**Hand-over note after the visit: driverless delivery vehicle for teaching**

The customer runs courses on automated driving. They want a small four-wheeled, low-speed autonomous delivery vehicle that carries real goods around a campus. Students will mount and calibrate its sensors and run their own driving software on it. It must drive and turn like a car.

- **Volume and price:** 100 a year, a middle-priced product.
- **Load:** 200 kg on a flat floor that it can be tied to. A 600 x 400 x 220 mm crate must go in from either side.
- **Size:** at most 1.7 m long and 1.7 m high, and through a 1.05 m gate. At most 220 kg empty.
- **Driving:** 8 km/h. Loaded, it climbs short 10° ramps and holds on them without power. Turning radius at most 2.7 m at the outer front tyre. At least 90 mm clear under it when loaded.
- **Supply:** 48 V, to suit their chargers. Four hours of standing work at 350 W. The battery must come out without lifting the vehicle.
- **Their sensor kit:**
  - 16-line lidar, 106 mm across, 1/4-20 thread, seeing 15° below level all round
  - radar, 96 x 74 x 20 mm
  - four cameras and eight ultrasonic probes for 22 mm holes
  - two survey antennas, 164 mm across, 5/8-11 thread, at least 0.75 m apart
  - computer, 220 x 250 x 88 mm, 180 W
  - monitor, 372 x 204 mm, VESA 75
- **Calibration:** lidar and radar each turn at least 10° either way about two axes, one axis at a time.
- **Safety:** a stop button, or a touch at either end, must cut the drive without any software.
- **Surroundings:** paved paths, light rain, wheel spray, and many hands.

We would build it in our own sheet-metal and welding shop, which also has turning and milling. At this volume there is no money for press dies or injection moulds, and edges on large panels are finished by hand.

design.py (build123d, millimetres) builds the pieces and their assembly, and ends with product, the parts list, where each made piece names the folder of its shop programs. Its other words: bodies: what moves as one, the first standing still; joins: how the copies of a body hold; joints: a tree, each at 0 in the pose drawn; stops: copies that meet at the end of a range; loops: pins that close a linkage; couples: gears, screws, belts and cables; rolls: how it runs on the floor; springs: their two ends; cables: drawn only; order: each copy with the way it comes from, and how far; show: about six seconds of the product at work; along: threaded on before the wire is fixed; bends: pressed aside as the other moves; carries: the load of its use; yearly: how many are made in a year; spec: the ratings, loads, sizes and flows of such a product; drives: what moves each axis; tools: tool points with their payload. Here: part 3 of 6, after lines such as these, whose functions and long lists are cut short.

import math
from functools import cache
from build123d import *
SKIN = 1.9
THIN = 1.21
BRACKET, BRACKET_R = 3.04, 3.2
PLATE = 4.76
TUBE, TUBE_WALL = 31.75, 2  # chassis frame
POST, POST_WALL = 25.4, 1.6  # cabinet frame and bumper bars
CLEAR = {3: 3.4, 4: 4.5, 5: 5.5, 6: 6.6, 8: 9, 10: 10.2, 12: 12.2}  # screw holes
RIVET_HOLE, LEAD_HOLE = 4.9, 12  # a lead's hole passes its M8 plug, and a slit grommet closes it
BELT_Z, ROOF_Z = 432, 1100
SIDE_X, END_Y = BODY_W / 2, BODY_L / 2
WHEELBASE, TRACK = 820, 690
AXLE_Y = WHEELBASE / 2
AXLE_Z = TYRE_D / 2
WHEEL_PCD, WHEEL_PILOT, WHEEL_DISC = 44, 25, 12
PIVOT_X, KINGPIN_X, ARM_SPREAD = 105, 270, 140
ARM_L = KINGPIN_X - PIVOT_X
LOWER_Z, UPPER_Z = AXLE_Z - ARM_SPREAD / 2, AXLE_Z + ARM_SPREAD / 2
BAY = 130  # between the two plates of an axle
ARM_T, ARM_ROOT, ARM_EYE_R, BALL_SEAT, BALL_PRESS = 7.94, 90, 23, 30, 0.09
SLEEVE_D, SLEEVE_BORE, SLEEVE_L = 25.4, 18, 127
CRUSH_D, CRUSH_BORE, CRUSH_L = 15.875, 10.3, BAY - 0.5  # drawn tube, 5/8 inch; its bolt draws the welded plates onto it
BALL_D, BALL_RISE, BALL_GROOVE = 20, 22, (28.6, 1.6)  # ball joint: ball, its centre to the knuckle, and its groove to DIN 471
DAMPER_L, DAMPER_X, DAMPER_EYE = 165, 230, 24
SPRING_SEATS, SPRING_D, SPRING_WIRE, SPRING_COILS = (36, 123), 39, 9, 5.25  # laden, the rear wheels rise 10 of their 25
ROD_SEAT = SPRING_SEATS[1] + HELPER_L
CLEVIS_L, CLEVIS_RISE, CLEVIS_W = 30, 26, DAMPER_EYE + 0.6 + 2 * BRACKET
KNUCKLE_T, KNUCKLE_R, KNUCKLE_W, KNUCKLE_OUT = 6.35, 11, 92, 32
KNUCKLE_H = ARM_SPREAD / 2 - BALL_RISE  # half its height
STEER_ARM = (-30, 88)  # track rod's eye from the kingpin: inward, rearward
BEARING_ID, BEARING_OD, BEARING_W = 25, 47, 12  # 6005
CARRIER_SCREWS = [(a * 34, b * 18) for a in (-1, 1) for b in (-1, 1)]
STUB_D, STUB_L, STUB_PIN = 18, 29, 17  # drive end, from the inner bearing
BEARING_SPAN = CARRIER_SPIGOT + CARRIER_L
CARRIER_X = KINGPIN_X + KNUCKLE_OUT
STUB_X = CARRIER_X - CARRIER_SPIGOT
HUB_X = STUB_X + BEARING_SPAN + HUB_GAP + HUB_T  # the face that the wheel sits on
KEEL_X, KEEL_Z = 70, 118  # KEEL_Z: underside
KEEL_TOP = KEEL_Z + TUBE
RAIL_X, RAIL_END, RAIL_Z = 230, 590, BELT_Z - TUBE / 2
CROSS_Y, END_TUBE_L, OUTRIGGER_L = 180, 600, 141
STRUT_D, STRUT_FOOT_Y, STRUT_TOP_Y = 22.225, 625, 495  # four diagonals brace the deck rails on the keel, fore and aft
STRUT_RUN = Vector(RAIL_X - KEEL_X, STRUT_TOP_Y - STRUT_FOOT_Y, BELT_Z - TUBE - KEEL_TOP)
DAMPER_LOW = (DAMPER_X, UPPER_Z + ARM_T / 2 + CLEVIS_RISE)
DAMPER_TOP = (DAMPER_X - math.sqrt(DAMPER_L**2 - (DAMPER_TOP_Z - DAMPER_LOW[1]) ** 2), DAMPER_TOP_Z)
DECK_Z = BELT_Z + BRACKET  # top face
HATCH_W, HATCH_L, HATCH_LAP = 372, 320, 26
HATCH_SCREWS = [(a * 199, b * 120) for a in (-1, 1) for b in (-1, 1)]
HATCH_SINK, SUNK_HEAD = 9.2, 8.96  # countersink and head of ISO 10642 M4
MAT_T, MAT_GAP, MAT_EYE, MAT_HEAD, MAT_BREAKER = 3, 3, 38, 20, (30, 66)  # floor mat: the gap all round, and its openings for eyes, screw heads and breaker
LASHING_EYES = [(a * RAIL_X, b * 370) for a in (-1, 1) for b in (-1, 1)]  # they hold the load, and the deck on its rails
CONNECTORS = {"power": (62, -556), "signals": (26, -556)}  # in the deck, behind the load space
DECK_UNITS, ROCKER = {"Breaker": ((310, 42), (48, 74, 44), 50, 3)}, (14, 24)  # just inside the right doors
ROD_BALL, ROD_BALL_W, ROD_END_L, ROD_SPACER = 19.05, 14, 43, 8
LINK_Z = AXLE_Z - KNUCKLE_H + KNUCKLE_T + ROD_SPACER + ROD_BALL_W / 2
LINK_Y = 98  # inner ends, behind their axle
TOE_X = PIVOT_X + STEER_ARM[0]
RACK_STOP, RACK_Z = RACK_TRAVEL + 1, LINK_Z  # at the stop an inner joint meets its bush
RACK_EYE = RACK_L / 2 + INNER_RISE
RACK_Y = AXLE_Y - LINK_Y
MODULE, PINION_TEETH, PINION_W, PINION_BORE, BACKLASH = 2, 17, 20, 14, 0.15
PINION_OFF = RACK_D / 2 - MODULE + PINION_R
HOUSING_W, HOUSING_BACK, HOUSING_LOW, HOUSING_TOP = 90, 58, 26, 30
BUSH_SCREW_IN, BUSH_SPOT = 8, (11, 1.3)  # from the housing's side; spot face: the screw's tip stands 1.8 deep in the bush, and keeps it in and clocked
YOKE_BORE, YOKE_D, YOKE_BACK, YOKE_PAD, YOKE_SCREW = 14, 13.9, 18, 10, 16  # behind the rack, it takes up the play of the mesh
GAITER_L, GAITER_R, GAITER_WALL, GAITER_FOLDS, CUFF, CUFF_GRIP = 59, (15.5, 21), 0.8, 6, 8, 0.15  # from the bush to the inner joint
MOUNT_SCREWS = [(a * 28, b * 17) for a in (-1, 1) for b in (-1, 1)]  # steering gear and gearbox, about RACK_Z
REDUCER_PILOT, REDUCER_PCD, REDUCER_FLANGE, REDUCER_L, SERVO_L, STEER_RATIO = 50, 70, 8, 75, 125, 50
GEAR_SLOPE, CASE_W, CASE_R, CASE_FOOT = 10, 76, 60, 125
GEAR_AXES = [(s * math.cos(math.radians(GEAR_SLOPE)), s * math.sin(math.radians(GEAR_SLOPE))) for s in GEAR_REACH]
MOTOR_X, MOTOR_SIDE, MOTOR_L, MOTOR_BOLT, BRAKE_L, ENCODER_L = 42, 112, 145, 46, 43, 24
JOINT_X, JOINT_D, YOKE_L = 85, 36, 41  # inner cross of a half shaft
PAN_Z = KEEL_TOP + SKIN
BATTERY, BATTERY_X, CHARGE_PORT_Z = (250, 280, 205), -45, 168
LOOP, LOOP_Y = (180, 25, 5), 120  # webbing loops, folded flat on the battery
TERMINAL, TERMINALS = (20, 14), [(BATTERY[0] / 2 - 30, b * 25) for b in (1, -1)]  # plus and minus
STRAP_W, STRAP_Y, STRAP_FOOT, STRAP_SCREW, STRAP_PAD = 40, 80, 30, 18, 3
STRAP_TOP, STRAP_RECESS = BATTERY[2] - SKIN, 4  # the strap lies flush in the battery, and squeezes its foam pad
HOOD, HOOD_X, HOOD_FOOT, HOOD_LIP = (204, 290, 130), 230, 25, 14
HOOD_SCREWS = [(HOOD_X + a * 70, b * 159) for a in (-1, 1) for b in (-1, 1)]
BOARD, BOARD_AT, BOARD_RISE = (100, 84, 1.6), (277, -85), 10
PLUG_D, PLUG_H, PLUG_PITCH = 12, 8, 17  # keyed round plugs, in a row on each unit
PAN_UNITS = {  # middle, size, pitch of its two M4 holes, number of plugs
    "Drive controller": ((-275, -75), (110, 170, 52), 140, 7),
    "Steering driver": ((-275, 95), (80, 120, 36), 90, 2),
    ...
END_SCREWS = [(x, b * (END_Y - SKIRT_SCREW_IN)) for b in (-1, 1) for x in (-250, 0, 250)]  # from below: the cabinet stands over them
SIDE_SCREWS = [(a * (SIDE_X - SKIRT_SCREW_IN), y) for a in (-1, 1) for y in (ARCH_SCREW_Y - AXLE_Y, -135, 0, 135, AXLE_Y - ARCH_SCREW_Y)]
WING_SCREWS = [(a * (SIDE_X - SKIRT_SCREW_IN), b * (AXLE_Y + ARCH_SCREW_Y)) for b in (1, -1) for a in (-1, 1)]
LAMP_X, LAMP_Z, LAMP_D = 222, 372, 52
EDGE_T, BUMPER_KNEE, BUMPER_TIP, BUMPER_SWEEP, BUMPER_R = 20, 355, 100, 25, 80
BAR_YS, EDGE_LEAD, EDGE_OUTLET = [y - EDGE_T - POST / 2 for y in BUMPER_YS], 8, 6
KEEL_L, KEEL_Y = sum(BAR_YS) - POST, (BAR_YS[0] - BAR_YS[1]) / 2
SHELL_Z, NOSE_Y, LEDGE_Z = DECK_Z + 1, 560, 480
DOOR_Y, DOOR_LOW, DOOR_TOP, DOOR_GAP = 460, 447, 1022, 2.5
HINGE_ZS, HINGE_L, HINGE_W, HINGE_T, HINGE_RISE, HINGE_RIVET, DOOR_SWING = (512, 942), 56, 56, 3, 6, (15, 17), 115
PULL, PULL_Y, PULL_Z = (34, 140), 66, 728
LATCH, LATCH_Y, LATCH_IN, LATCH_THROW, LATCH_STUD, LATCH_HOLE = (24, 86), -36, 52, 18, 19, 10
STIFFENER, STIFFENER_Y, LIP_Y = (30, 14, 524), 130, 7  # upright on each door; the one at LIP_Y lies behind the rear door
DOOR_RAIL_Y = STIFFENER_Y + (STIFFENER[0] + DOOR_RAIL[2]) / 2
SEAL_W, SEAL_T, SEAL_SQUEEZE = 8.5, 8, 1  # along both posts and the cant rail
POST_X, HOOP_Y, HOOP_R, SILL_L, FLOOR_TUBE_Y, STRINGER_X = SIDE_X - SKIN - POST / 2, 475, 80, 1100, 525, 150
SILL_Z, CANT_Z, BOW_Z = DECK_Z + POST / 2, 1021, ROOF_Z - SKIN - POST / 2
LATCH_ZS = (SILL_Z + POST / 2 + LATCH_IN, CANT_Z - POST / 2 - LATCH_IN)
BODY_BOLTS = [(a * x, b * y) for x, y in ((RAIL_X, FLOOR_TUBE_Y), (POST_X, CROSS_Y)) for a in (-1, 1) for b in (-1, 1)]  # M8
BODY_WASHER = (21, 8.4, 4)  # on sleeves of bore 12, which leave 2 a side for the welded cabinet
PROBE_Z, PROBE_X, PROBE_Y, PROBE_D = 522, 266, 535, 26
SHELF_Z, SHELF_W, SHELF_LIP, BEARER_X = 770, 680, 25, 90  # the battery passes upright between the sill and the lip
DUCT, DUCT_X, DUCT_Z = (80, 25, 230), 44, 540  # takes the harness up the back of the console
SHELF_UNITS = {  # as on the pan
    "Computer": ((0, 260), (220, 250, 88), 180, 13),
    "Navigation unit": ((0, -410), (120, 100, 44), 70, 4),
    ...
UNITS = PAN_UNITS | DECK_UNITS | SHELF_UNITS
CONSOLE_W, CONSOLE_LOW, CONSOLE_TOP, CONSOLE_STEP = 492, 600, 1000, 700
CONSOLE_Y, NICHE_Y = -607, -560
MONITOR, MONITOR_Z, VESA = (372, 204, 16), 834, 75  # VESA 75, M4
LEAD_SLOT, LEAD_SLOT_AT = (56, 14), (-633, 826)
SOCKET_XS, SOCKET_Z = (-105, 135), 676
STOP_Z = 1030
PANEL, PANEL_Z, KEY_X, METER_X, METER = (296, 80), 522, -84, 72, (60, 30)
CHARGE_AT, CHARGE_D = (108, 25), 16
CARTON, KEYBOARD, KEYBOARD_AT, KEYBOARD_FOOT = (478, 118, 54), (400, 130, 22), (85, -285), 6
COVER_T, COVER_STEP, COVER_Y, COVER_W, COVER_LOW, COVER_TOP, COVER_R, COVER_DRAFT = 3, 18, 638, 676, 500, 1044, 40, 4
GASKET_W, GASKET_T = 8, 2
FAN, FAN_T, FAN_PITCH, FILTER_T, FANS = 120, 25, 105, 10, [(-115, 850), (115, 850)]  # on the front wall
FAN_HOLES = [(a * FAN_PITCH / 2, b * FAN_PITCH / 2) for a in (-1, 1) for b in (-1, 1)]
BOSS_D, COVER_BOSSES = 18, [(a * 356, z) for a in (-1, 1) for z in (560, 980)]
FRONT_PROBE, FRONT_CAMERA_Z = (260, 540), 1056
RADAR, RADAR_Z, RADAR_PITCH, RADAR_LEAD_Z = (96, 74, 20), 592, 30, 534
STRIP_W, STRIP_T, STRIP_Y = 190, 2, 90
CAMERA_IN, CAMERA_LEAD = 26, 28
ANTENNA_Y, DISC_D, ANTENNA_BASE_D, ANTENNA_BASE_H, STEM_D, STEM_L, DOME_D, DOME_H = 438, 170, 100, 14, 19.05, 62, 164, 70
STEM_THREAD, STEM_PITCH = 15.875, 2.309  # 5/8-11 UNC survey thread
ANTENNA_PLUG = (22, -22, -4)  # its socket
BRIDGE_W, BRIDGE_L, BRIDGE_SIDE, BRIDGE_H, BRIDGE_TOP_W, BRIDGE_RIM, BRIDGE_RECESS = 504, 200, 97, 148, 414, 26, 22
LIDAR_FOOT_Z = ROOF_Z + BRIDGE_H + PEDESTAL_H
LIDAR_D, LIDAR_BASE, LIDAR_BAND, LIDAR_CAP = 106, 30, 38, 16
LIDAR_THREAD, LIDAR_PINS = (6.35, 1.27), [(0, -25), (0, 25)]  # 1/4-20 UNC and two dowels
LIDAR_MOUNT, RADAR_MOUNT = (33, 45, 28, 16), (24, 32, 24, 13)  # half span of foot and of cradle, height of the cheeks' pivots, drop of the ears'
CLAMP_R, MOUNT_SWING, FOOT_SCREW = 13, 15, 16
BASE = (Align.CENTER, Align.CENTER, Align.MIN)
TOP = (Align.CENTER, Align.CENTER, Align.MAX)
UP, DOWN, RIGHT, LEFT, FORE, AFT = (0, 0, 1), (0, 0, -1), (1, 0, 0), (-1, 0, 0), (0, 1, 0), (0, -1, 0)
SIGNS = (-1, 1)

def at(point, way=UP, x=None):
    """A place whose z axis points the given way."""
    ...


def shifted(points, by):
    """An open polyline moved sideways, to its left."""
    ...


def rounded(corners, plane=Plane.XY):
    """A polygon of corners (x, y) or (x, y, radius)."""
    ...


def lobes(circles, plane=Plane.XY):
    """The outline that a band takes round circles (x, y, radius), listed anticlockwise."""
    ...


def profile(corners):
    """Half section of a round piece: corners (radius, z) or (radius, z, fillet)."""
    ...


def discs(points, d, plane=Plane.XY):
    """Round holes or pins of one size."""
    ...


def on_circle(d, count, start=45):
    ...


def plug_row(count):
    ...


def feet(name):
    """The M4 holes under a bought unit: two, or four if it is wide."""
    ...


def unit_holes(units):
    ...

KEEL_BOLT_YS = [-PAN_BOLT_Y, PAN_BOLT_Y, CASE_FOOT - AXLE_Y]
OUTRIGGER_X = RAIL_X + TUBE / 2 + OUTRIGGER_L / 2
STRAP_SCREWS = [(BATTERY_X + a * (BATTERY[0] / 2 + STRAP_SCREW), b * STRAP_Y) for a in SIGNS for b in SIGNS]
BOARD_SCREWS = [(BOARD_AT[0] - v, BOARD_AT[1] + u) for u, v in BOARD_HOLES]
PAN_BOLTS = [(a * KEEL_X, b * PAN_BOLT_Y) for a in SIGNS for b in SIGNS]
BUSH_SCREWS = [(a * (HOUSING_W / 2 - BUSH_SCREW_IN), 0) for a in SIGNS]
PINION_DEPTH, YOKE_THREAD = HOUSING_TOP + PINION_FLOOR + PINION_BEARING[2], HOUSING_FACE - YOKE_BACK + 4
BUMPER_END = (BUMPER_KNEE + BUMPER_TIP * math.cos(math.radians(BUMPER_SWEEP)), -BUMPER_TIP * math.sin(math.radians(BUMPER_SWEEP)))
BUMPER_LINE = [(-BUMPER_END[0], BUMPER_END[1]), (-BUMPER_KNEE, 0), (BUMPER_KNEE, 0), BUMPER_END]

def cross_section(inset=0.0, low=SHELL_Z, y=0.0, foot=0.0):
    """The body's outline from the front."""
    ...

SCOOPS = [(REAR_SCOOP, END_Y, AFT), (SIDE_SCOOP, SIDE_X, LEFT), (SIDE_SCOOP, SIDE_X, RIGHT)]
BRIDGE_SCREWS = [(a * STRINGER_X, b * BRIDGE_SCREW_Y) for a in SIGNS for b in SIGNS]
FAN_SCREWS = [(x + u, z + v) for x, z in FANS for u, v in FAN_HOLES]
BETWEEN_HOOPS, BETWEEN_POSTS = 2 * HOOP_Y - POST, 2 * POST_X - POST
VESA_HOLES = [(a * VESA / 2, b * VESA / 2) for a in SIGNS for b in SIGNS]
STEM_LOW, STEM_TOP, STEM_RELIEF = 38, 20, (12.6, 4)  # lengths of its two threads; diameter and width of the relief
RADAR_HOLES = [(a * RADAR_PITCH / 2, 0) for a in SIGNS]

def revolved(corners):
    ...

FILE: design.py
def make_drive_rotor():
    tail = MOTOR_L + BRAKE_L + 14
    with BuildPart() as rotor:
        revolve(profile([(0, -17.5), (7, -17.5), (7, -3), (8.5, -3), (8.5, 16.1), (14, 16.1), (14, 28), (30, 28), (30, MOTOR_L - 28), (14, MOTOR_L - 28), (14, MOTOR_L - 16.1), (8.5, MOTOR_L - 16.1), (8.5, MOTOR_L), (7, MOTOR_L), (7, tail), (0, tail)]), Axis.Z)
        with Locations((0, 7, -11)):
            Box(5, 4, 12)  # its key
    return rotor.part


def make_parking_brake():
    return revolved([(41, 0), (51.5, 0), (51.5, BRAKE_L), (9, BRAKE_L), (9, 7.4), (41, 7.4)])


def make_release_lever():
    """A stirrup on two pins in the brake's side; its handle points to the road, and is pulled to push the vehicle by hand."""
    with BuildPart() as lever:  # drawn at rest, without its latch
        with BuildSketch():
            Circle(55.5)
            Circle(52.5, mode=Mode.SUBTRACT)
            with Locations((0, 7)):
                Rectangle(120, 120, align=(Align.CENTER, Align.MAX), mode=Mode.INTERSECT)
        extrude(amount=6, both=True)
        for a in SIGNS:
            extrude(discs([(0, 0)], 8, Plane.YZ.offset(a * 51.5)), amount=a * 6)
        extrude(discs([(0, 0)], 8, Plane.XZ.offset(54)), amount=30)
        with Locations((0, -86, 0)):
            Sphere(10)
    return lever.part


def make_drive_encoder():
    return revolved([(24, 0), (30, 0), (30, ENCODER_L, 3), (0, ENCODER_L), (0, 15), (24, 15)])


def make_steering_reducer():
    """Its flange is on z = 0 and its shaft points to -z."""
    with BuildPart() as case:
        with BuildSketch():
            RectangleRounded(60, 60, 5)
        extrude(amount=REDUCER_FLANGE)
        Cylinder(REDUCER_PILOT / 2 - 0.02, 3, align=TOP)
        Cylinder(28, REDUCER_L, align=BASE)
        extrude(discs([(0, 0)], 17.06), amount=REDUCER_L, both=True, mode=Mode.SUBTRACT)
        extrude(discs([(0, 0)], 46, Plane.XY.offset(20)), amount=36, mode=Mode.SUBTRACT)
        extrude(discs(on_circle(REDUCER_PCD, 4), CLEAR[5]), amount=REDUCER_FLANGE, mode=Mode.SUBTRACT)
    return case.part


PINION_SEAT = HOUSING_TOP - PINION_W / 2 - 0.5  # the output shaft's shoulder, under the reducer's flange


def make_reducer_output():
    end = -PINION_SEAT - PINION_W
    with BuildPart() as shaft:
        revolve(profile([(0, end), (6.5, end), (6.99, end + 0.5), (6.99, -PINION_SEAT), (8.5, -PINION_SEAT), (8.5, 20.1), (22, 20.1), (22, 44), (0, 44)]), Axis.Z)
        with Locations((7, 0, end + 10)):
            Box(4, 4.98, 16)  # its key
    return shaft.part


def make_steering_motor():
    with BuildPart() as motor:  # the holding brake and the encoder in its tail are not drawn
        with BuildSketch():
            RectangleRounded(40, 40, 4)
        extrude(amount=SERVO_L)
        with Locations((0, -23, SERVO_L - 22)):
            Box(18, 8, 30)  # plugs
        Cylinder(4.03, SERVO_L - 12, align=BASE, mode=Mode.SUBTRACT)
        extrude(discs([(0, 0)], 23, Plane.XY.offset(10)), amount=52, mode=Mode.SUBTRACT)
    return motor.part


def make_steering_rotor():
    sun = 44.5 - REDUCER_L
    return revolved([(0, sun), (6, sun), (6, sun + 10), (4, sun + 10), (4, 10.1), (11, 10.1), (11, 61.9), (4, 61.9), (4, SERVO_L - 13), (0, SERVO_L - 13)])


@cache
def make_safety_edge():
    """A rubber contact strip along the front of a bumper bar."""
    with BuildPart() as edge:
        with BuildLine() as path:
            FilletPolyline(BUMPER_LINE, radius=BUMPER_R)
        start = Plane(BUMPER_LINE[0], x_dir=UP, z_dir=Vector(BUMPER_LINE[1]) - Vector(BUMPER_LINE[0]))
        a, b = -POST / 2, -POST / 2 - EDGE_T
        sweep(rounded([(a, a), (a, b, 7), (-a, b, 7), (-a, a)] if start.y_dir.Y < 0 else [(a, -a), (a, -b, 7), (-a, -b, 7), (-a, -a)], start), path.wire())
        extrude(discs([(0, 0)], EDGE_LEAD, Plane.XZ.offset(-POST / 2)), amount=EDGE_OUTLET)  # outlet of its lead
    return edge.part


@cache
def make_tube_plug():
    with BuildPart() as plug:
        with BuildSketch():
            RectangleRounded(POST, POST, 2 * POST_WALL)
        extrude(amount=3)
        with BuildSketch():
            RectangleRounded(POST - 2 * POST_WALL, POST - 2 * POST_WALL, POST_WALL)
        extrude(amount=-12)  # its ribs as they lie in the tube
    return plug.part


@cache
def make_door_seal():
    """A door frame without a threshold; z runs inward from the face that the doors squeeze."""
    half, low, top = BETWEEN_HOOPS / 2, SILL_Z + POST / 2, CANT_Z - POST / 2
    with BuildPart() as seal:  # its hollow is not drawn
        line = [(half, low), (half, top), (-half, top), (-half, low)]
        extrude(rounded(line + shifted(line, SEAL_W)[::-1]), amount=SEAL_T, dir=UP)
    return seal.part


def make_cover_gasket():
    """Over the top and down both sides; the lower edge stays open, and drains."""
    with BuildPart() as gasket:
        for inset, mode in ((0, Mode.ADD), (GASKET_W, Mode.SUBTRACT)):
            extrude(cross_section(inset, LEDGE_Z + 15, NOSE_Y), amount=GASKET_T, dir=FORE, mode=mode)
    return gasket.part


def make_floor_mat():
    """Fills the load floor up to the top of the hatch; it is laid over the lashing eyes."""
    with BuildPart() as mat:
        with BuildSketch():
            Rectangle(BETWEEN_POSTS - 2 * MAT_GAP, 2 * FLOOR_TUBE_Y - POST - 2 * MAT_GAP)
            RectangleRounded(HATCH_W + 2 * (HATCH_LAP + MAT_GAP), HATCH_L + 2 * (HATCH_LAP + MAT_GAP), 14 + MAT_GAP, mode=Mode.SUBTRACT)
            with Locations(DECK_UNITS["Breaker"][0]):
                RectangleRounded(*MAT_BREAKER, 4, mode=Mode.SUBTRACT)
        extrude(amount=MAT_T)
        for points, d in ((LASHING_EYES, MAT_EYE), (SIDE_SCREWS + WING_SCREWS, MAT_HEAD)):
            extrude(discs(points, d), amount=MAT_T, mode=Mode.SUBTRACT)
    return mat.part


# ---------------------------------------------------------------- bought: electrics and sensors


def make_battery():
    w, l, h = BATTERY
    with BuildPart() as pack:
        Box(w, l, h, align=BASE)
        with Locations(*[(0, b * STRAP_Y, h) for b in SIGNS]):
            Box(w, STRAP_W + 0.6, STRAP_RECESS, align=TOP, mode=Mode.SUBTRACT)
        extrude(rounded([(-w / 2, 0), (w / 2, 0), (w / 2, h, 12), (-w / 2, h, 12)], Plane.XZ), amount=l, both=True, mode=Mode.INTERSECT)
        extrude(discs(TERMINALS, TERMINAL[0], Plane.XY.offset(h)), amount=TERMINAL[1])
        with Locations(*[(0, b * LOOP_Y, h) for b in SIGNS]):  # its loops, drawn in one solid with the case
            Box(*LOOP, align=BASE)
        extrude(discs([(0, CHARGE_PORT_Z)], PLUG_D, Plane.YZ.offset(-w / 2)), amount=-PLUG_H)
    return pack.part


def make_terminal_boot():
    r, h = TERMINAL[0] / 2 - 0.2, TERMINAL[1]
    return revolved([(r, 0), (r + 3, 0), (r + 3, h + 3, 3), (6.2, h + 3), (6.2, h), (r, h)])


def cased_unit(name, fins=0):
    """A bought box with M4 holes in its base, and on top its plugs and cooling fins."""
    _, (w, l, h), _, plugs = UNITS[name]
    with BuildPart() as unit:
        with BuildSketch():
            RectangleRounded(w, l, 4)
        extrude(amount=h)
        if fins:
            with Locations((0, 0, h)):
                with GridLocations((w - 12) / fins, 0, fins, 1):
                    Box((w - 12) / fins - 3, l, h / 5, align=TOP, mode=Mode.SUBTRACT)
        else:
            chamfer(unit.faces().sort_by(Axis.Z)[-1].edges(), 1.5)
        extrude(discs(plug_row(plugs), PLUG_D, Plane.XY.offset(h + PLUG_H)), amount=-PLUG_H - h / 4)
        extrude(discs(feet(name), 4), amount=11, mode=Mode.SUBTRACT)
    return unit.part


def make_breaker():
    with BuildPart() as breaker:
        add(cased_unit("Breaker"))
        Box(*ROCKER, BRACKET - 0.5, align=TOP)  # its flat rocker stays below the deck's face; drawn without travel
    return breaker.part


@cache
def make_fan():
    with BuildPart() as fan:  # frame and impeller as one solid
        with BuildSketch():
            RectangleRounded(FAN, FAN, 6)
            Circle(FAN / 2 - 2.5, mode=Mode.SUBTRACT)
            Circle(21)
        extrude(amount=FAN_T)
        with BuildSketch():
            with PolarLocations(39, 4, start_angle=45):
                Rectangle(40, 5)
        extrude(amount=3)
        with Locations((0, 0, 15)):
            with PolarLocations(37, 7):
                Box(35, 24, 1.5, rotation=(35, 0, 0))
        extrude(discs(FAN_HOLES, CLEAR[4]), amount=FAN_T, mode=Mode.SUBTRACT)
    return fan.part


@cache
def make_fan_filter():
    with BuildPart() as cassette:  # the mat behind its grille is not drawn
        with BuildSketch():
            RectangleRounded(FAN, FAN, 6)
        extrude(amount=FILTER_T)
        Cylinder(FAN / 2 - 2.5, FILTER_T - 2, align=BASE, mode=Mode.SUBTRACT)
        with BuildSketch():
            with GridLocations(0, 9, 1, 11):
                Rectangle(FAN, 7)
            Circle(FAN / 2 - 4, mode=Mode.INTERSECT)
        extrude(amount=FILTER_T, mode=Mode.SUBTRACT)
        extrude(discs(FAN_HOLES, CLEAR[4]), amount=FILTER_T, mode=Mode.SUBTRACT)
    return cassette.part


def make_cable_duct():
    w, deep, length = DUCT
    with BuildPart() as duct:  # base and lid as one solid
        with BuildSketch():
            RectangleRounded(w, deep, 2)
            RectangleRounded(w - 3, deep - 3, 0.5, mode=Mode.SUBTRACT)
        extrude(amount=length)
    return duct.part


@cache
def panel_device(*face, depth=30):
    """What goes into a 22 mm hole: the corners of its face over z = 0, on an M22 barrel."""
    return revolved([(0, -depth), (9, -depth), (9, -16), (11, -16), (11, 0), *face])  # buttons, key and caps are drawn at rest, gaskets left out


def make_lamp():
    return panel_device((LAMP_D / 2, 0), (LAMP_D / 2, 3), (LAMP_D / 2 - 6, 8, 10), (0, 10))


def make_probe():
    return panel_device((PROBE_D / 2, 0), (PROBE_D / 2, 2), (PROBE_D / 2 - 3, 4), (0, 4), depth=24)


def make_stop_button():
    return panel_device((14, 0), (14, 9), (9, 9), (9, 13), (18, 13), (18, 22, 6), (0, 25), depth=46)


def make_start_button():
    return panel_device((13, 0), (13, 2.5), (10, 2.5), (10, 4), (0, 4), depth=36)


def make_usb_socket():
    return panel_device((15, 0), (15, 8), (12, 14), (0, 14), depth=26)


def make_harness_connector():
    return panel_device((15, 0), (15, 3), (12, 3), (12, 20, 2), (0, 20))  # socket and plug as one solid


def make_charge_socket():
    r = CHARGE_D / 2
    return revolved([(0, -20), (r - 1, -20), (r - 1, -12), (r, -12), (r, 0), (r + 1.5, 0), (r + 1.5, 7, 2), (0, 7)])


def make_key_switch():
    with BuildPart() as switch:
        add(panel_device((15, 0), (15, 6), (10, 9), (0, 9), depth=45))
        Box(8, 2, 18, mode=Mode.SUBTRACT)
    return switch.part


def make_key():
    with BuildPart() as key:
        extrude(lobes([(-4, 0, 0), (4, 0, 0), (0, 24, 12)], Plane.XZ), amount=3, both=True)
        Box(8, 2, 18, align=TOP)
    return key.part


def snap_in(size, depth, well):
    """A bezel over z = 0 whose hollow body snaps into a cut-out 6 smaller than its face."""
    w, l = size[0] - 0.4, size[1] - 0.4
    with BuildPart() as part:
        with BuildSketch():
            RectangleRounded(size[0] + 6, size[1] + 6, 3)
        extrude(amount=1.5)
        with BuildSketch():
            RectangleRounded(w, l, 2)
        extrude(amount=-depth)
        for a in SIGNS:
            extrude(rounded([(a * (w / 2 - 0.5), -SKIN), (a * (w / 2 + 0.7), -SKIN), (a * (w / 2 - 0.5), -SKIN - 7)], Plane.XZ), amount=l / 5, both=True)
        with BuildSketch(Plane.XY.offset(1.5 if well else -depth)):
            RectangleRounded(w - 2.4, l - 2.4, 1)
        extrude(amount=-depth if well else depth - 1, mode=Mode.SUBTRACT)
    return part.part


@cache
def make_door_pull():
    return snap_in((PULL[0] - 6, PULL[1] - 6), 16, True)


def make_battery_meter():
    return snap_in((METER[0] - 4, METER[1] - 4), 20, False)


def make_lead_grommet():
    long, wide = LEAD_SLOT
    with BuildPart() as part:
        for grow, z, t in ((2, -1.5, 1.5), (0, 0, SKIN), (8, SKIN, 2)):
            with BuildSketch(Plane.XY.offset(z)):
                SlotOverall(long + grow, wide + grow)
                SlotOverall(long - 5, wide - 5, mode=Mode.SUBTRACT)
            extrude(amount=t)
    return part.part


def hinge_leaf(side, spans):
    """The pin runs along y, HINGE_RISE over the wall."""
    with BuildPart() as leaf:
        outline = [(side * 6, -HINGE_L / 2), (side * HINGE_W / 2, -HINGE_L / 2, 4), (side * HINGE_W / 2, HINGE_L / 2, 4), (side * 6, HINGE_L / 2)]
        extrude(rounded(outline), amount=HINGE_T, dir=UP)
        for y, length in spans:
            plane = Plane.XZ.offset(-y)
            extrude(discs([(0, HINGE_RISE)], 11, plane), amount=length / 2, both=True)
            extrude(rounded([(side * 3, 1.5), (side * 7, 0.5), (side * 7, HINGE_T), (side * 3, HINGE_RISE)], plane), amount=length / 2, both=True)
        extrude(discs([(side * HINGE_RIVET[0], b * HINGE_RIVET[1]) for b in SIGNS], RIVET_HOLE), amount=HINGE_T, mode=Mode.SUBTRACT)
    return leaf.part


@cache
def make_fixed_leaf():
    with BuildPart() as leaf:
        add(hinge_leaf(-1, [(b * 3 * HINGE_L / 8, HINGE_L / 4) for b in SIGNS]))
        extrude(discs([(0, HINGE_RISE)], 5, Plane.XZ), amount=HINGE_L / 2 - 1, both=True)
    return leaf.part


@cache
def make_moving_leaf():
    drop = HINGE_RISE - HINGE_T
    stop = [Vector(u, v).rotate(Axis.Z, -DOOR_SWING) + (0, HINGE_RISE) for u, v in ((-3, 0), (-8.5, 0), (-8.5, -drop), (-3, -drop))]
    with BuildPart() as leaf:
        add(hinge_leaf(1, [(0, HINGE_L / 2 - 0.3)]))
        extrude(rounded([(p.X, p.Y) for p in stop], Plane.XZ), amount=8, both=True)  # meets the fixed leaf when open
        extrude(discs([(0, HINGE_RISE)], 5.06, Plane.XZ), amount=HINGE_L, both=True, mode=Mode.SUBTRACT)
    return leaf.part


BOLT_DEPTH = SKIN + POST / 2  # under the door's face


@cache
def make_latch_case():
    """z = 0 is the door's face; the bolt shoots along +y."""
    w, l = LATCH
    with BuildPart() as case:
        with BuildSketch(Plane.XY.offset(1)):
            SlotOverall(l, w, rotation=90)
        extrude(amount=-23)
        with BuildSketch(Plane.XY.offset(-SKIN)):
            RectangleRounded(2 * LATCH_STUD + 12, 40, 4)
        extrude(amount=-2)
        with BuildSketch(Plane.XY.offset(1)):
            SlotOverall(l - 10, w - 8, rotation=90)
        extrude(amount=-5, mode=Mode.SUBTRACT)
        with Locations((0, 20 - LATCH_THROW / 2, 0)):
            Box(6.2, 10 + LATCH_THROW, BOLT_DEPTH, align=TOP, mode=Mode.SUBTRACT)
        extrude(discs([(0, -BOLT_DEPTH)], 8.1, Plane.XZ.offset(LATCH_THROW)), amount=-l, mode=Mode.SUBTRACT)
        extrude(discs([(a * LATCH_STUD, 0) for a in SIGNS], CLEAR[4]), amount=-5, mode=Mode.SUBTRACT)
    return case.part


@cache
def make_latch_bolt():
    """Drawn back; thrown, it stands 9 deep in the sill or the cant rail."""
    with BuildPart() as bolt:
        extrude(discs([(0, -BOLT_DEPTH)], 8, Plane.XZ.offset(LATCH_THROW - 8)), amount=8 - LATCH_IN - 9)
        chamfer(bolt.faces().sort_by(Axis.Y)[-1].edges(), 1)
        with Locations((0, 20 - LATCH_THROW, 0)):  # the slider; its ball detent is not drawn
            Box(6, 10, BOLT_DEPTH, align=TOP)
            Box(14, 16, 3.8, align=TOP)
    return bolt.part


def make_monitor():
    w, h, deep = MONITOR
    with BuildPart() as monitor:
        with BuildSketch():
            RectangleRounded(w, h, 3)
        extrude(amount=deep)
        with Locations((0, 0, deep)):
            Box(w - 14, h - 14, 1.5, align=TOP, mode=Mode.SUBTRACT)
        with Locations(*[(w / 2 + 8, y, deep / 2) for y in MONITOR_PLUGS]):
            Box(18, 13, 9)
        extrude(discs(VESA_HOLES, 4), amount=10, mode=Mode.SUBTRACT)
    return monitor.part


MONITOR_PLUGS = (12, -40)


def slab(size, radius):
    with BuildPart() as part:
        Box(*size, align=BASE)
        if radius:
            fillet(part.edges(), radius)
    return part.part


def make_keyboard():
    w, l, h = KEYBOARD
    with BuildPart() as keyboard:
        add(slab((w, l, h - 4), 4))
        with Locations((0, 0, h - 4)):
            with GridLocations(21, 21, 18, 5):
                Box(18, 18, 4, align=BASE)
        with GridLocations(w - 20, l - 30, 2, 2):
            Cylinder(6, KEYBOARD_FOOT, align=TOP)
    return keyboard.part


@cache
def make_camera():
    """On its tilting foot, looking along +y; M4 underneath and in the back."""
    with BuildPart() as camera:  # drawn level and in one solid with its foot
        Box(30, 22, 9, align=BASE)
        with Locations((0, -6, 0)):
            Box(30, 10, 18, align=BASE)
        with Locations((0, 2, 23)):
            Box(32, 24, 26)
        extrude(discs([(0, 23)], 18, Plane.XZ.offset(-14)), amount=-8)
        extrude(discs([(0, 23)], 12, Plane.XZ.offset(-22)), amount=1.5, mode=Mode.SUBTRACT)
        Cylinder(2, 9, align=BASE, mode=Mode.SUBTRACT)
        extrude(discs([(0, 12)], 4, Plane.XZ.offset(11)), amount=-9, mode=Mode.SUBTRACT)
    return camera.part


def make_radar():
    with BuildPart() as radar:
        add(slab(RADAR, 3))
        extrude(discs(RADAR_HOLES, 4), amount=10, mode=Mode.SUBTRACT)
    return radar.part


def make_lidar_base():
    with BuildPart() as base:
        revolve(profile([(0, 0), (LIDAR_D / 2, 0, 2), (LIDAR_D / 2, LIDAR_BASE), (0, LIDAR_BASE)]), Axis.Z)
        extrude(discs([(0, 0)], LIDAR_THREAD[0]), amount=11, mode=Mode.SUBTRACT)
        extrude(discs(LIDAR_PINS, 4), amount=5.5, mode=Mode.SUBTRACT)
        extrude(discs([(0, LIDAR_BASE - 12)], 16, Plane.XZ.offset(LIDAR_D / 2 - 4)), amount=16)  # cable gland
    return base.part


def make_lidar_cap():
    return revolved([(0, 0), (LIDAR_D / 2, 0), (LIDAR_D / 2, LIDAR_CAP - 2, 5), (0, LIDAR_CAP)])


@cache
def make_antenna():
    r, thread = DOME_D / 2, STEM_THREAD / 2
    with BuildPart() as dome:
        with BuildSketch(Plane.XZ):
            with BuildLine():
                Polyline((0, DOME_H), (0, STEM_TOP + 4), (thread, STEM_TOP + 4), (thread, 0), (20, 0), (26, 12), (r - 8, 28), (r, 32), (r, 38))
                ThreePointArc((r, 38), (r * 0.55, DOME_H - 8), (0, DOME_H))
            make_face()
        revolve(axis=Axis.Z)
        with Locations(ANTENNA_PLUG):
            Cylinder(6, 24, align=BASE)  # TNC socket
    return dome.part


@cache
def whip(d, length):
    return revolved([(0, -12), (4, -12), (4, 0), (8, 0), (8, 8), (d / 2, 12), (d / 2 - 1, length, d / 2 - 1.5), (0, length)])


# ---------------------------------------------------------------- where everything stands

CORNERS = [(-1, 1), (1, 1), (-1, -1), (1, -1)]  # side and end
CORNER_NAMES = ["front left", "front right", "rear left", "rear right"]
FRONT, REAR = CORNERS[:2], CORNERS[2:]
ARM_ZS = (LOWER_Z, UPPER_Z)
HERE, ENDS, SIDES = Location(), [Location(), Rot(0, 0, 180)], [Rot(0, 0, 180), Location()]
ACROSS = Rot(0, 0, -90)  # lays a tube along x
PLATE_OUT = BAY / 2 + PLATE
GEARBOX = Pos(0, -AXLE_Y, AXLE_Z)
MOTOR = at((MOTOR_X, GEAR_AXES[3][0] - AXLE_Y, AXLE_Z + GEAR_AXES[3][1]), RIGHT, FORE)
STEERING = Pos(0, RACK_Y, RACK_Z)
REDUCER = STEERING * Pos(0, -PINION_OFF, HOUSING_TOP)
BRIDGE, PEDESTAL = Pos(0, 0, ROOF_Z), Pos(0, 0, ROOF_Z + BRIDGE_H)
CONTROLLER = Pos(*BOARD_AT, KEEL_TOP + BOARD_RISE) * Rot(0, 0, 90)
UNIT_PLACES = {name: Pos(*middle, z) for units, z in ((PAN_UNITS, PAN_Z), (SHELF_UNITS, SHELF_Z)) for name, (middle, *_) in units.items()}
UNIT_PLACES["Breaker"] = at((*DECK_UNITS["Breaker"][0], BELT_Z), DOWN, RIGHT)
POWER_PANEL = at((0, -END_Y, PANEL_Z), AFT, RIGHT)
CHARGE_SOCKET = POWER_PANEL * Pos(*CHARGE_AT, SKIN)
BATTERY_PLACE = Pos(BATTERY_X, 0, PAN_Z)
SCREEN = at((0, CONSOLE_Y, MONITOR_Z), AFT, RIGHT)
ANTENNA_FOOT = ROOF_Z + STRIP_T + SKIN + ANTENNA_BASE_H
ANTENNAS = [end * Pos(0, ANTENNA_Y, ANTENNA_FOOT + STEM_L) for end in ENDS[::-1]]

MOUNTS = [(Pos(0, 0, LIDAR_FOOT_Z), LIDAR_MOUNT), (at((0, COVER_Y, RADAR_Z), FORE, RIGHT), RADAR_MOUNT)]
FEET = [place for place, _ in MOUNTS]
CRADLES = [place * Pos(0, 0, rise + drop) for place, (_, _, rise, drop) in MOUNTS]
SEATS = [place * Pos(0, 0, 2 * (rise + drop) - SKIN) for place, (_, _, rise, drop) in MOUNTS]


def spot(corner, x, y, z):
    """A point of one corner: x outward, y from its axle."""
    return corner[0] * x, corner[1] * AXLE_Y + y, z


def outward(corner, x, y, z):
    return Pos(spot(corner, x, y, z)) * Rot(0, 0, 90 - 90 * corner[0])


def on_axle(corner, x, way=1, across=FORE):
    return at(spot(corner, x, 0, AXLE_Z), (way * corner[0], 0, 0), across)


def link_ends(corner):
    """Inner and outer eye of a track rod or toe link."""
    return Vector(spot(corner, RACK_EYE if corner in FRONT else TOE_X, -LINK_Y, LINK_Z)), Vector(spot(corner, KINGPIN_X + STEER_ARM[0], -STEER_ARM[1], LINK_Z))


def along_link(corner, end, distance):
    a, b = link_ends(corner)[::end]
    return at(a + (b - a).normalized() * distance, b - a)


def link_rod(corner, length):
    a, b = link_ends(corner)
    return along_link(corner, 1, ((b - a).length + length) / 2)


def strut(corner):
    run = Vector(corner[0] * STRUT_RUN.X, corner[1] * STRUT_RUN.Y, STRUT_RUN.Z)
    across = run.cross(Vector(UP))
    return at(Vector(corner[0] * KEEL_X, corner[1] * STRUT_FOOT_Y, KEEL_TOP) + run / 2, across.cross(run), across)


def damper(corner):
    top, low = (Vector(spot(corner, x, 0, z)) for x, z in (DAMPER_TOP, DAMPER_LOW))
    return at(top, top - low, (top - low).cross(Vector(FORE)))


def mount_fixings(depth, way):
    """Pivot and clamp of each cheek of both mounts, this far outside the cheek."""
    places = []
    for (foot, (a, b, rise, _)), cradle in zip(MOUNTS, CRADLES):
        places += [foot * at((0, s * (a + depth), rise - drop), (0, s * way, 0)) for s in SIGNS for drop in (0, CLAMP_R)]
        places += [cradle * at((s * (b + depth), 0, rise - SKIN - drop), (s * way, 0, 0)) for s in SIGNS for drop in (0, CLAMP_R)]
    return places


BALL_JOINTS = [at(spot(c, KINGPIN_X, 0, z), way) for c in CORNERS for z, way in zip(ARM_ZS, (UP, DOWN))]
ROD_EYES = [at(b, UP, a - b) for a, b in map(link_ends, CORNERS)] + [at(a, UP, b - a) for a, b in map(link_ends, REAR)]  # on the knuckles, then on the keel
RACK_BUSHES = [STEERING * at((a * HOUSING_W / 2, 0, 0), (a, 0, 0), AFT) for a in SIGNS]
FAN_PLACES = [at((x, NOSE_Y - SKIN, z), AFT, RIGHT) for x, z in FANS]
DOORS = [(side, end) for side in SIGNS for end in SIGNS]
DOOR_NAMES = ["left rear door", "left front door", "right rear door", "right front door"]
HINGES = [at((side * SIDE_X, end * DOOR_Y, z), (side, 0, 0), (0, -end, 0)) for side, end in DOORS for z in HINGE_ZS]
STIFFENERS = [(side, end * STIFFENER_Y) for side, end in DOORS] + [(side, LIP_Y) for side in SIGNS]
LATCHES = [at((side * SIDE_X, LATCH_Y, z), (side, 0, 0), (0, side * way, 0)) for side in SIGNS for z, way in zip(LATCH_ZS, SIGNS)]
BUMPERS = [end * Pos(0, y, KEEL_TOP - POST / 2) for end, y in zip(ENDS, BAR_YS)]
LAMPS = [end * at((a * LAMP_X, END_Y, LAMP_Z), FORE) for end in ENDS for a in SIGNS]
PROBES = [at((a * PROBE_X, -END_Y, PROBE_Z), AFT) for a in SIGNS] + [at((a * SIDE_X, b * PROBE_Y, PROBE_Z), (a, 0, 0)) for a in SIGNS for b in SIGNS]
FRONT_PROBES = [at((a * FRONT_PROBE[0], COVER_Y, FRONT_PROBE[1]), FORE) for a in SIGNS]
SOCKETS = [at((x, NICHE_Y, SOCKET_Z), AFT) for x in SOCKET_XS]
STOP_BUTTON, KEY_SWITCH, START_BUTTON = at((0, -END_Y, STOP_Z), AFT), POWER_PANEL * Pos(KEY_X, 0, SKIN) * Rot(0, 0, 60), POWER_PANEL * Pos(0, 0, SKIN)
CAMERAS = [at(Vector(way) * (edge - CAMERA_IN) + (0, 0, size[2]), UP, Vector(way).cross(Vector(UP))) for size, edge, way in SCOOPS]
FRONT_CAMERA = Pos(0, NOSE_Y + COVER_STEP + 11, FRONT_CAMERA_Z)


def behind(place, depth):
    """The place of a nut or screw on the far side of a wall."""
    return place * at((0, 0, -depth), DOWN)


def on_plane(points, z, way=UP):
    return [at((x, y, z), way) for x, y in points]


PLACES = {
    # frame
    "Keel rail": [Pos(-KEEL_X, KEEL_Y, KEEL_Z + TUBE / 2) * Rot(0, 180, 0), Pos(KEEL_X, KEEL_Y, KEEL_Z + TUBE / 2)],
    "Axle plate": [at((0, y, 0), AFT, RIGHT) for y in (AXLE_Y + PLATE_OUT, AXLE_Y - BAY / 2, -AXLE_Y - BAY / 2)],
    "Gearbox plate": [at((0, PLATE_OUT - AXLE_Y, 0), AFT, RIGHT)],
    "Deck rail": [Pos(a * RAIL_X, 0, RAIL_Z) for a in SIGNS],
    "Frame strut": [strut(c) for c in CORNERS],
    "Cross tube": [Pos(0, y, RAIL_Z) * ACROSS for y in (AXLE_Y, -AXLE_Y, CROSS_Y, -CROSS_Y)],
    "End tube": [end * Pos(0, RAIL_END, RAIL_Z) * ACROSS for end in ENDS],
    "Outrigger": [side * Pos(OUTRIGGER_X, b * CROSS_Y, RAIL_Z) * ACROSS for side in SIDES for b in SIGNS],
    "Frame sleeve": on_plane([(a * KEEL_X, y) for a in SIGNS for y in KEEL_BOLT_YS], KEEL_Z),
    "Tapped sleeve": on_plane(BODY_BOLTS + LASHING_EYES, BELT_Z - TUBE),
    "Toe link post": [Pos(spot(c, TOE_X, -LINK_Y, KEEL_Z)) for c in REAR],
    "Damper clevis": [at(spot(c, DAMPER_TOP[0], 0, BELT_Z - TUBE), DOWN, RIGHT) for c in CORNERS] + [outward(c, DAMPER_X, 0, UPPER_Z + ARM_T / 2) for c in CORNERS],
    "Deck": [Pos(0, 0, BELT_Z)],
    "Hatch": [Pos(0, 0, DECK_Z)],
    "Lashing eye, thread lock": on_plane(LASHING_EYES, DECK_Z),
    "Hatch screw, locking patch": on_plane(HATCH_SCREWS, DECK_Z + BRACKET - (HATCH_SINK - SUNK_HEAD) / 2),
    "Hatch nut": on_plane(HATCH_SCREWS, BELT_Z, DOWN),
    "Harness connector": on_plane(CONNECTORS.values(), DECK_Z),
    "Floor mat": [Pos(0, 0, DECK_Z)],
    # wishbones, knuckles and wheels, corner by corner
    "Wishbone plate": [outward(c, PIVOT_X, 0, z) for c in CORNERS for z in ARM_ZS],
    "Wishbone sleeve": [at(spot(c, PIVOT_X, -SLEEVE_L / 2, z), FORE) for c in CORNERS for z in ARM_ZS],
    "Pivot bush": [at(spot(c, PIVOT_X, b * SLEEVE_L / 2, z), (0, b, 0)) for c in CORNERS for z in ARM_ZS for b in SIGNS],
    "Crush tube": [at(spot(c, PIVOT_X, -CRUSH_L / 2, z), FORE) for c in CORNERS for z in ARM_ZS],
    "Pivot bolt": [at(spot(c, PIVOT_X, -PLATE_OUT, z), AFT) for c in CORNERS for z in ARM_ZS],
    "Pivot nut": [at(spot(c, PIVOT_X, PLATE_OUT, z), FORE) for c in CORNERS for z in ARM_ZS],
    "Ball joint housing": BALL_JOINTS,
    "Ball stud": BALL_JOINTS,
    "Ball joint circlip": [p * Pos(0, 0, 0.05 - ARM_T / 2 - BALL_GROOVE[1]) for p in BALL_JOINTS],
    "Ball stud nut": [at(spot(c, KINGPIN_X, 0, AXLE_Z + b * (KNUCKLE_H - KNUCKLE_T)), (0, 0, -b)) for c in CORNERS for b in SIGNS],
    "Left knuckle": [outward(c, KINGPIN_X, 0, AXLE_Z) for c in CORNERS[::2]],
    "Right knuckle": [outward(c, KINGPIN_X, 0, AXLE_Z) for c in CORNERS[1::2]],
    "Hub carrier": [on_axle(c, CARRIER_X) for c in CORNERS],
    "Carrier screw, thread lock": [at(spot(c, CARRIER_X - KNUCKLE_T, y, AXLE_Z + z), (-c[0], 0, 0)) for c in CORNERS for y, z in CARRIER_SCREWS],
    # each sealed ball bearing is drawn as two rings, without balls and seals
    "Hub bearing outer ring": [on_axle(c, STUB_X + x) for c in CORNERS for x in (0, BEARING_SPAN - BEARING_W)],
    "Hub bearing inner ring": [on_axle(c, STUB_X + x) for c in CORNERS for x in (0, BEARING_SPAN - BEARING_W)],
    # stub axles, wheels and dampers
    "Stub axle": [on_axle(c, STUB_X) for c in CORNERS],
    "Hub spacer": [on_axle(c, STUB_X + BEARING_W) for c in CORNERS],
    "Circlip": [on_axle(c, STUB_X - 1.25) for c in CORNERS],
    "Rim": [on_axle(c, TRACK / 2) for c in CORNERS],
    "Tyre": [on_axle(c, TRACK / 2) for c in CORNERS],
    "Wheel screw, thread lock": [on_axle(c, HUB_X + WHEEL_DISC) * Pos(x, y) for c in CORNERS for x, y in on_circle(WHEEL_PCD, 4)],
    "Hub cap": [on_axle(c, HUB_X + WHEEL_DISC - 4) for c in CORNERS],
    "Damper body": [damper(c) for c in CORNERS],
    "Damper rod": [damper(c) for c in CORNERS],
    "Damper spring": [damper(c) * Pos(0, 0, -SPRING_SEATS[1]) for c in CORNERS],
    "Helper spring": [damper(c) * Pos(0, 0, -ROD_SEAT) for c in CORNERS],  # its flat coils lie shut, and are drawn as a ring
    "Bump rubber": [damper(c) * Pos(0, 0, -ROD_SEAT) for c in CORNERS],
    "Damper bolt": [at(spot(c, x, c[1] * CLEVIS_W / 2, z), (0, c[1], 0)) for c in CORNERS for x, z in (DAMPER_TOP, DAMPER_LOW)],
    "Damper nut": [at(spot(c, x, -c[1] * CLEVIS_W / 2, z), (0, -c[1], 0)) for c in CORNERS for x, z in (DAMPER_TOP, DAMPER_LOW)],
    # track rods, toe links and steering gear
    "Rod end": ROD_EYES,
    "Rod end ball": ROD_EYES,
    "Track rod": [along_link(c, 1, 0) for c in FRONT],
    "Inner joint, thread lock": [at(link_ends(c)[0], (c[0], 0, 0), FORE) for c in FRONT],
    "Toe link": [link_rod(c, 110) for c in REAR],
    "Jam nut": [eye * at((ROD_END_L, 0, 0), RIGHT) for eye in ROD_EYES],
    "Rod end spacer": [eye * Pos(0, 0, z) for eye in ROD_EYES[:4] for z in (-ROD_BALL_W / 2 - ROD_SPACER, ROD_BALL_W / 2)] + [eye * Pos(0, 0, ROD_BALL_W / 2) for eye in ROD_EYES[4:]],
    "Steering arm bolt": [Pos(link_ends(c)[1]) * Pos(0, 0, ROD_BALL_W / 2 + ROD_SPACER) for c in CORNERS],
    "Steering arm nut": [at(spot(c, KINGPIN_X + STEER_ARM[0], -STEER_ARM[1], AXLE_Z - KNUCKLE_H), DOWN) for c in CORNERS],
    "Toe link bolt": [at(spot(c, TOE_X, -LINK_Y, KEEL_Z), DOWN) for c in REAR],
    "Toe link nut": [Pos(link_ends(c)[0]) * Pos(0, 0, ROD_BALL_W / 2 + ROD_SPACER) for c in REAR],
    "Rack housing": [STEERING],
    "Steering rack": [STEERING],
    "Steering pinion": [STEERING * Pos(0, -PINION_OFF, -PINION_W / 2) * Rot(0, 0, 90)],
    "Rack bush": RACK_BUSHES,
    "Bush screw, thread lock": [STEERING * Pos(x, y, HOUSING_TOP - BUSH_SPOT[1]) for x, y in BUSH_SCREWS],
    "Rack gaiter": RACK_BUSHES,
    "Large gaiter clamp": [bush * Pos(0, 0, 0.5) for bush in RACK_BUSHES],
    "Small gaiter clamp": [bush * Pos(0, 0, GAITER_L - CUFF + 0.5) for bush in RACK_BUSHES],
    "Rack yoke": [STEERING * at((0, YOKE_BACK, 0), AFT, RIGHT)],
    "Yoke screw, thread lock": [STEERING * at((0, YOKE_BACK + YOKE_SCREW, 0), FORE)],
    "Pinion bearing outer ring": [REDUCER * Pos(0, 0, -PINION_DEPTH)],
    "Pinion bearing inner ring": [REDUCER * Pos(0, 0, -PINION_DEPTH)],
    "Steering reducer": [REDUCER],
    "Reducer output": [REDUCER * Rot(0, 0, 90)],
    "Steering motor": [REDUCER * Pos(0, 0, REDUCER_L)],
    "Steering rotor": [REDUCER * Pos(0, 0, REDUCER_L)],
    "Reducer screw, thread lock": [REDUCER * Pos(x, y, REDUCER_FLANGE) for x, y in on_circle(REDUCER_PCD, 4)],
    "Mounting screw, thread lock": [at((x, y, RACK_Z + z), way) for y, way in ((AXLE_Y - BAY / 2, FORE), (-AXLE_Y - PLATE_OUT, AFT)) for x, z in MOUNT_SCREWS],
    # drive
    "Gearbox case": [GEARBOX],
    "Differential": [GEARBOX],
    "Gearbox output": [GEARBOX * side for side in SIDES],
    "Slow layshaft": [GEARBOX * Pos(0, *GEAR_AXES[1])],
    "Fast layshaft": [GEARBOX * Pos(0, *GEAR_AXES[2])],
    "Gearbox input": [GEARBOX * Pos(0, *GEAR_AXES[3])],
    "Drive motor": [MOTOR],
    "Drive rotor": [MOTOR],
    "Parking brake": [MOTOR * Pos(0, 0, MOTOR_L)],
    "Release lever": [MOTOR * Pos(0, 0, MOTOR_L + BRAKE_L / 2)],
    "Brake disc": [MOTOR * Pos(0, 0, MOTOR_L + 0.2)],
    "Drive encoder": [MOTOR * Pos(0, 0, MOTOR_L + BRAKE_L)],
    "Encoder disc": [MOTOR * Pos(0, 0, MOTOR_L + BRAKE_L + 9)],
    "Motor screw, thread lock": [MOTOR * Pos(a * MOTOR_BOLT, b * MOTOR_BOLT, 10) for a in SIGNS for b in SIGNS],
    "Gearbox bolt, thread lock": on_plane([(a * KEEL_X, CASE_FOOT - AXLE_Y) for a in SIGNS], KEEL_Z, DOWN),
    "Inner yoke": [on_axle(c, JOINT_X, 1, UP) for c in REAR],
    "Joint cross": [on_axle(c, JOINT_X + x, 1, UP) for c in REAR for x in (0, ARM_L)],
    "Half shaft": [on_axle(c, JOINT_X, 1, UP) for c in REAR],
    "Outer yoke": [on_axle(c, JOINT_X + ARM_L, -1, UP) for c in REAR],
    "Drive pin": [at(spot(c, STUB_X - STUB_PIN, -18, AXLE_Z), FORE) for c in REAR],
    # belly pan and chassis electrics
    "Belly pan": [Pos(0, 0, KEEL_TOP)],
    "Keel bolt": on_plane(PAN_BOLTS, KEEL_Z, DOWN),
    "Keel nut": on_plane(PAN_BOLTS, PAN_Z),
    "Battery": [BATTERY_PLACE],
    "Terminal boot": [BATTERY_PLACE * Pos(x, y, BATTERY[2]) for x, y in TERMINALS],
    "Battery strap": [Pos(BATTERY_X, b * STRAP_Y, PAN_Z) for b in SIGNS],
    "Strap pad": [behind(Pos(BATTERY_X, b * STRAP_Y, PAN_Z + STRAP_TOP), 0) for b in SIGNS],
    "Strap screw, thread lock": on_plane(STRAP_SCREWS, PAN_Z + SKIN),
    "Strap nut": on_plane(STRAP_SCREWS, KEEL_TOP, DOWN),
    "Drive controller": [UNIT_PLACES["Drive controller"]],
    "Steering driver": [UNIT_PLACES["Steering driver"]],
    "Converter 24 V": [UNIT_PLACES["Converter 24 V"]],
    "Converter 12 V": [UNIT_PLACES["Converter 12 V"]],
    "Chassis fuse block": [UNIT_PLACES["Chassis fuse block"]],
    "Contactor": [UNIT_PLACES["Contactor"]],
    "Precharge relay": [UNIT_PLACES["Precharge relay"]],
    "Safety relay": [UNIT_PLACES["Safety relay"]],
    "Unit screw, locking patch": on_plane(unit_holes(PAN_UNITS), KEEL_TOP, DOWN) + on_plane(unit_holes(SHELF_UNITS), SHELF_Z - SKIN, DOWN),
    "Breaker": [UNIT_PLACES["Breaker"]],
    "Breaker screw, locking patch": on_plane(unit_holes(DECK_UNITS), DECK_Z),
    "Controller board": [CONTROLLER],
    "Board standoff": on_plane(BOARD_SCREWS, KEEL_TOP),
    "Board screw, locking patch": on_plane(BOARD_SCREWS, KEEL_TOP + BOARD_RISE + BOARD[2]),
    "Electrics cover": [Pos(HOOD_X, 0, PAN_Z)],
    "Cover screw, thread lock": on_plane(HOOD_SCREWS, PAN_Z + THIN),
    "Cover nut": on_plane(HOOD_SCREWS, KEEL_TOP, DOWN),
    # skirt and bumpers
    "Skirt end": ENDS,
    "Skirt chin": ENDS,
    "Skirt side": SIDES,
    "Skirt screw, thread lock": on_plane(END_SCREWS, BELT_Z - SKIN, DOWN) + on_plane(SIDE_SCREWS + WING_SCREWS, DECK_Z),
    "Skirt nut": on_plane(END_SCREWS, DECK_Z) + on_plane(SIDE_SCREWS + WING_SCREWS, BELT_Z - SKIN, DOWN),
    "Lamp": LAMPS,
    "Bumper bar": BUMPERS,
    "Bumper apron": [bar * Pos(0, 0, POST / 2) for bar in BUMPERS],
    "Safety edge": BUMPERS,
    "Bumper grommet": [bar * at((0, POST_WALL - POST / 2, 0), AFT) for bar in BUMPERS],
    "Tube plug": [bar * at((a * BUMPER_END[0], BUMPER_END[1], 0), (a * (BUMPER_END[0] - BUMPER_KNEE), BUMPER_END[1], 0), UP) for bar in BUMPERS for a in SIGNS],
    # cabinet
    "Cabinet sill": [Pos(a * POST_X, 0, SILL_Z) for a in SIGNS],
    "Floor tube": [Pos(0, b * FLOOR_TUBE_Y, SILL_Z) * ACROSS for b in SIGNS],
    "Cabinet hoop": [Pos(0, b * HOOP_Y, 0) for b in SIGNS],
    "Cant rail": [Pos(a * POST_X, 0, CANT_Z) * Rot(0, 180, 0) for a in SIGNS],
    "Roof stringer": [Pos(a * STRINGER_X, 0, BOW_Z) for a in SIGNS],
    "Cabinet sleeve": on_plane(BODY_BOLTS, DECK_Z + POST, DOWN),
    "Stringer sleeve": on_plane(BRIDGE_SCREWS, BOW_Z - POST / 2),
    "Shelf tube": [Pos(0, b * HOOP_Y, SHELF_Z - SKIN - POST / 2) * ACROSS for b in SIGNS],
    "Shelf bearer": [Pos(a * BEARER_X, 0, SHELF_Z - SKIN - POST / 2) for a in SIGNS],
    "Equipment shelf": [Pos(0, 0, SHELF_Z)],
    "Body shell": [HERE],
    "Rear panel": [HERE],
    "Front wall": [HERE],
    "Front band": [HERE],
    "Console back": [HERE],
    "Radar support": [Pos(0, NOSE_Y, RADAR_Z)],
    "Front ledge": [HERE],
    "Left console cheek": [Pos(-CONSOLE_W / 2 - SKIN, 0, 0)],
    "Right console cheek": [Pos(CONSOLE_W / 2, 0, 0)],
    "Keyboard shelf": [Pos(0, 0, CONSOLE_LOW)],
    "Rear camera pocket": [HERE],
    "Side camera pocket": SIDES,
    "Body washer": on_plane(BODY_BOLTS, DECK_Z + POST),
    "Body bolt, thread lock": on_plane(BODY_BOLTS, DECK_Z + POST + BODY_WASHER[2]),
    "Front cover": [HERE],
    "Cover boss": [at((x, NOSE_Y, z), FORE) for x, z in COVER_BOSSES],
    "Front cover screw": [at((x, NOSE_Y - SKIN, z), AFT) for x, z in COVER_BOSSES],
    "Cover gasket": [HERE],
    "Fan": FAN_PLACES,
    "Fan filter": [fan * Pos(0, 0, FAN_T) for fan in FAN_PLACES],
    "Fan screw, locking patch": [fan * Pos(x, y, FAN_T + FILTER_T) for fan in FAN_PLACES for x, y in FAN_HOLES],
    "Fan nut": [at((x, NOSE_Y, z), FORE) for x, z in FAN_SCREWS],
    # doors
    "Rear door": [at((x, 0, 0), RIGHT, FORE) for x in (-SIDE_X, SIDE_X - SKIN)],
    "Front door": [at((x, 0, 0), RIGHT, FORE) for x in (-SIDE_X, SIDE_X - SKIN)],
    "Door stiffener": [at((side * (SIDE_X - SKIN), y, (DOOR_LOW + DOOR_TOP) / 2), (-side, 0, 0), FORE) for side, y in STIFFENERS],
    "Door rail": [at((side * (SIDE_X - SKIN), end * DOOR_RAIL_Y, z), (-side, 0, 0), (0, 0, side * end)) for side, end in DOORS for z in HINGE_ZS],
    "Fixed leaf": HINGES,
    "Moving leaf": HINGES,
    "Post rivet": [h * Pos(-HINGE_RIVET[0], b * HINGE_RIVET[1], HINGE_T) for h in HINGES for b in SIGNS],
    "Door rivet": [h * Pos(HINGE_RIVET[0], b * HINGE_RIVET[1], HINGE_T) for h in HINGES for b in SIGNS],
    "Door pull": [at((side * SIDE_X, end * PULL_Y, PULL_Z), (side, 0, 0), FORE) for side, end in DOORS],
    "Latch case": LATCHES,
    "Latch bolt": LATCHES,
    "Latch stud": [behind(p * Pos(a * LATCH_STUD, 0), 0) for p in LATCHES for a in SIGNS],
    "Latch nut": [behind(p * Pos(a * LATCH_STUD, 0), SKIN + 2) for p in LATCHES for a in SIGNS],
    "Door seal": [at((a * (SIDE_X - SKIN + SEAL_SQUEEZE), 0, 0), (-a, 0, 0), (0, -a, 0)) for a in SIGNS],
    # console
    "Monitor": [SCREEN],
    "Monitor screw, locking patch": [behind(SCREEN * Pos(x, y), SKIN) for x, y in VESA_HOLES],
    "Lead grommet": [at((CONSOLE_W / 2 + SKIN, *LEAD_SLOT_AT), LEFT, UP)],
    "USB socket": SOCKETS,
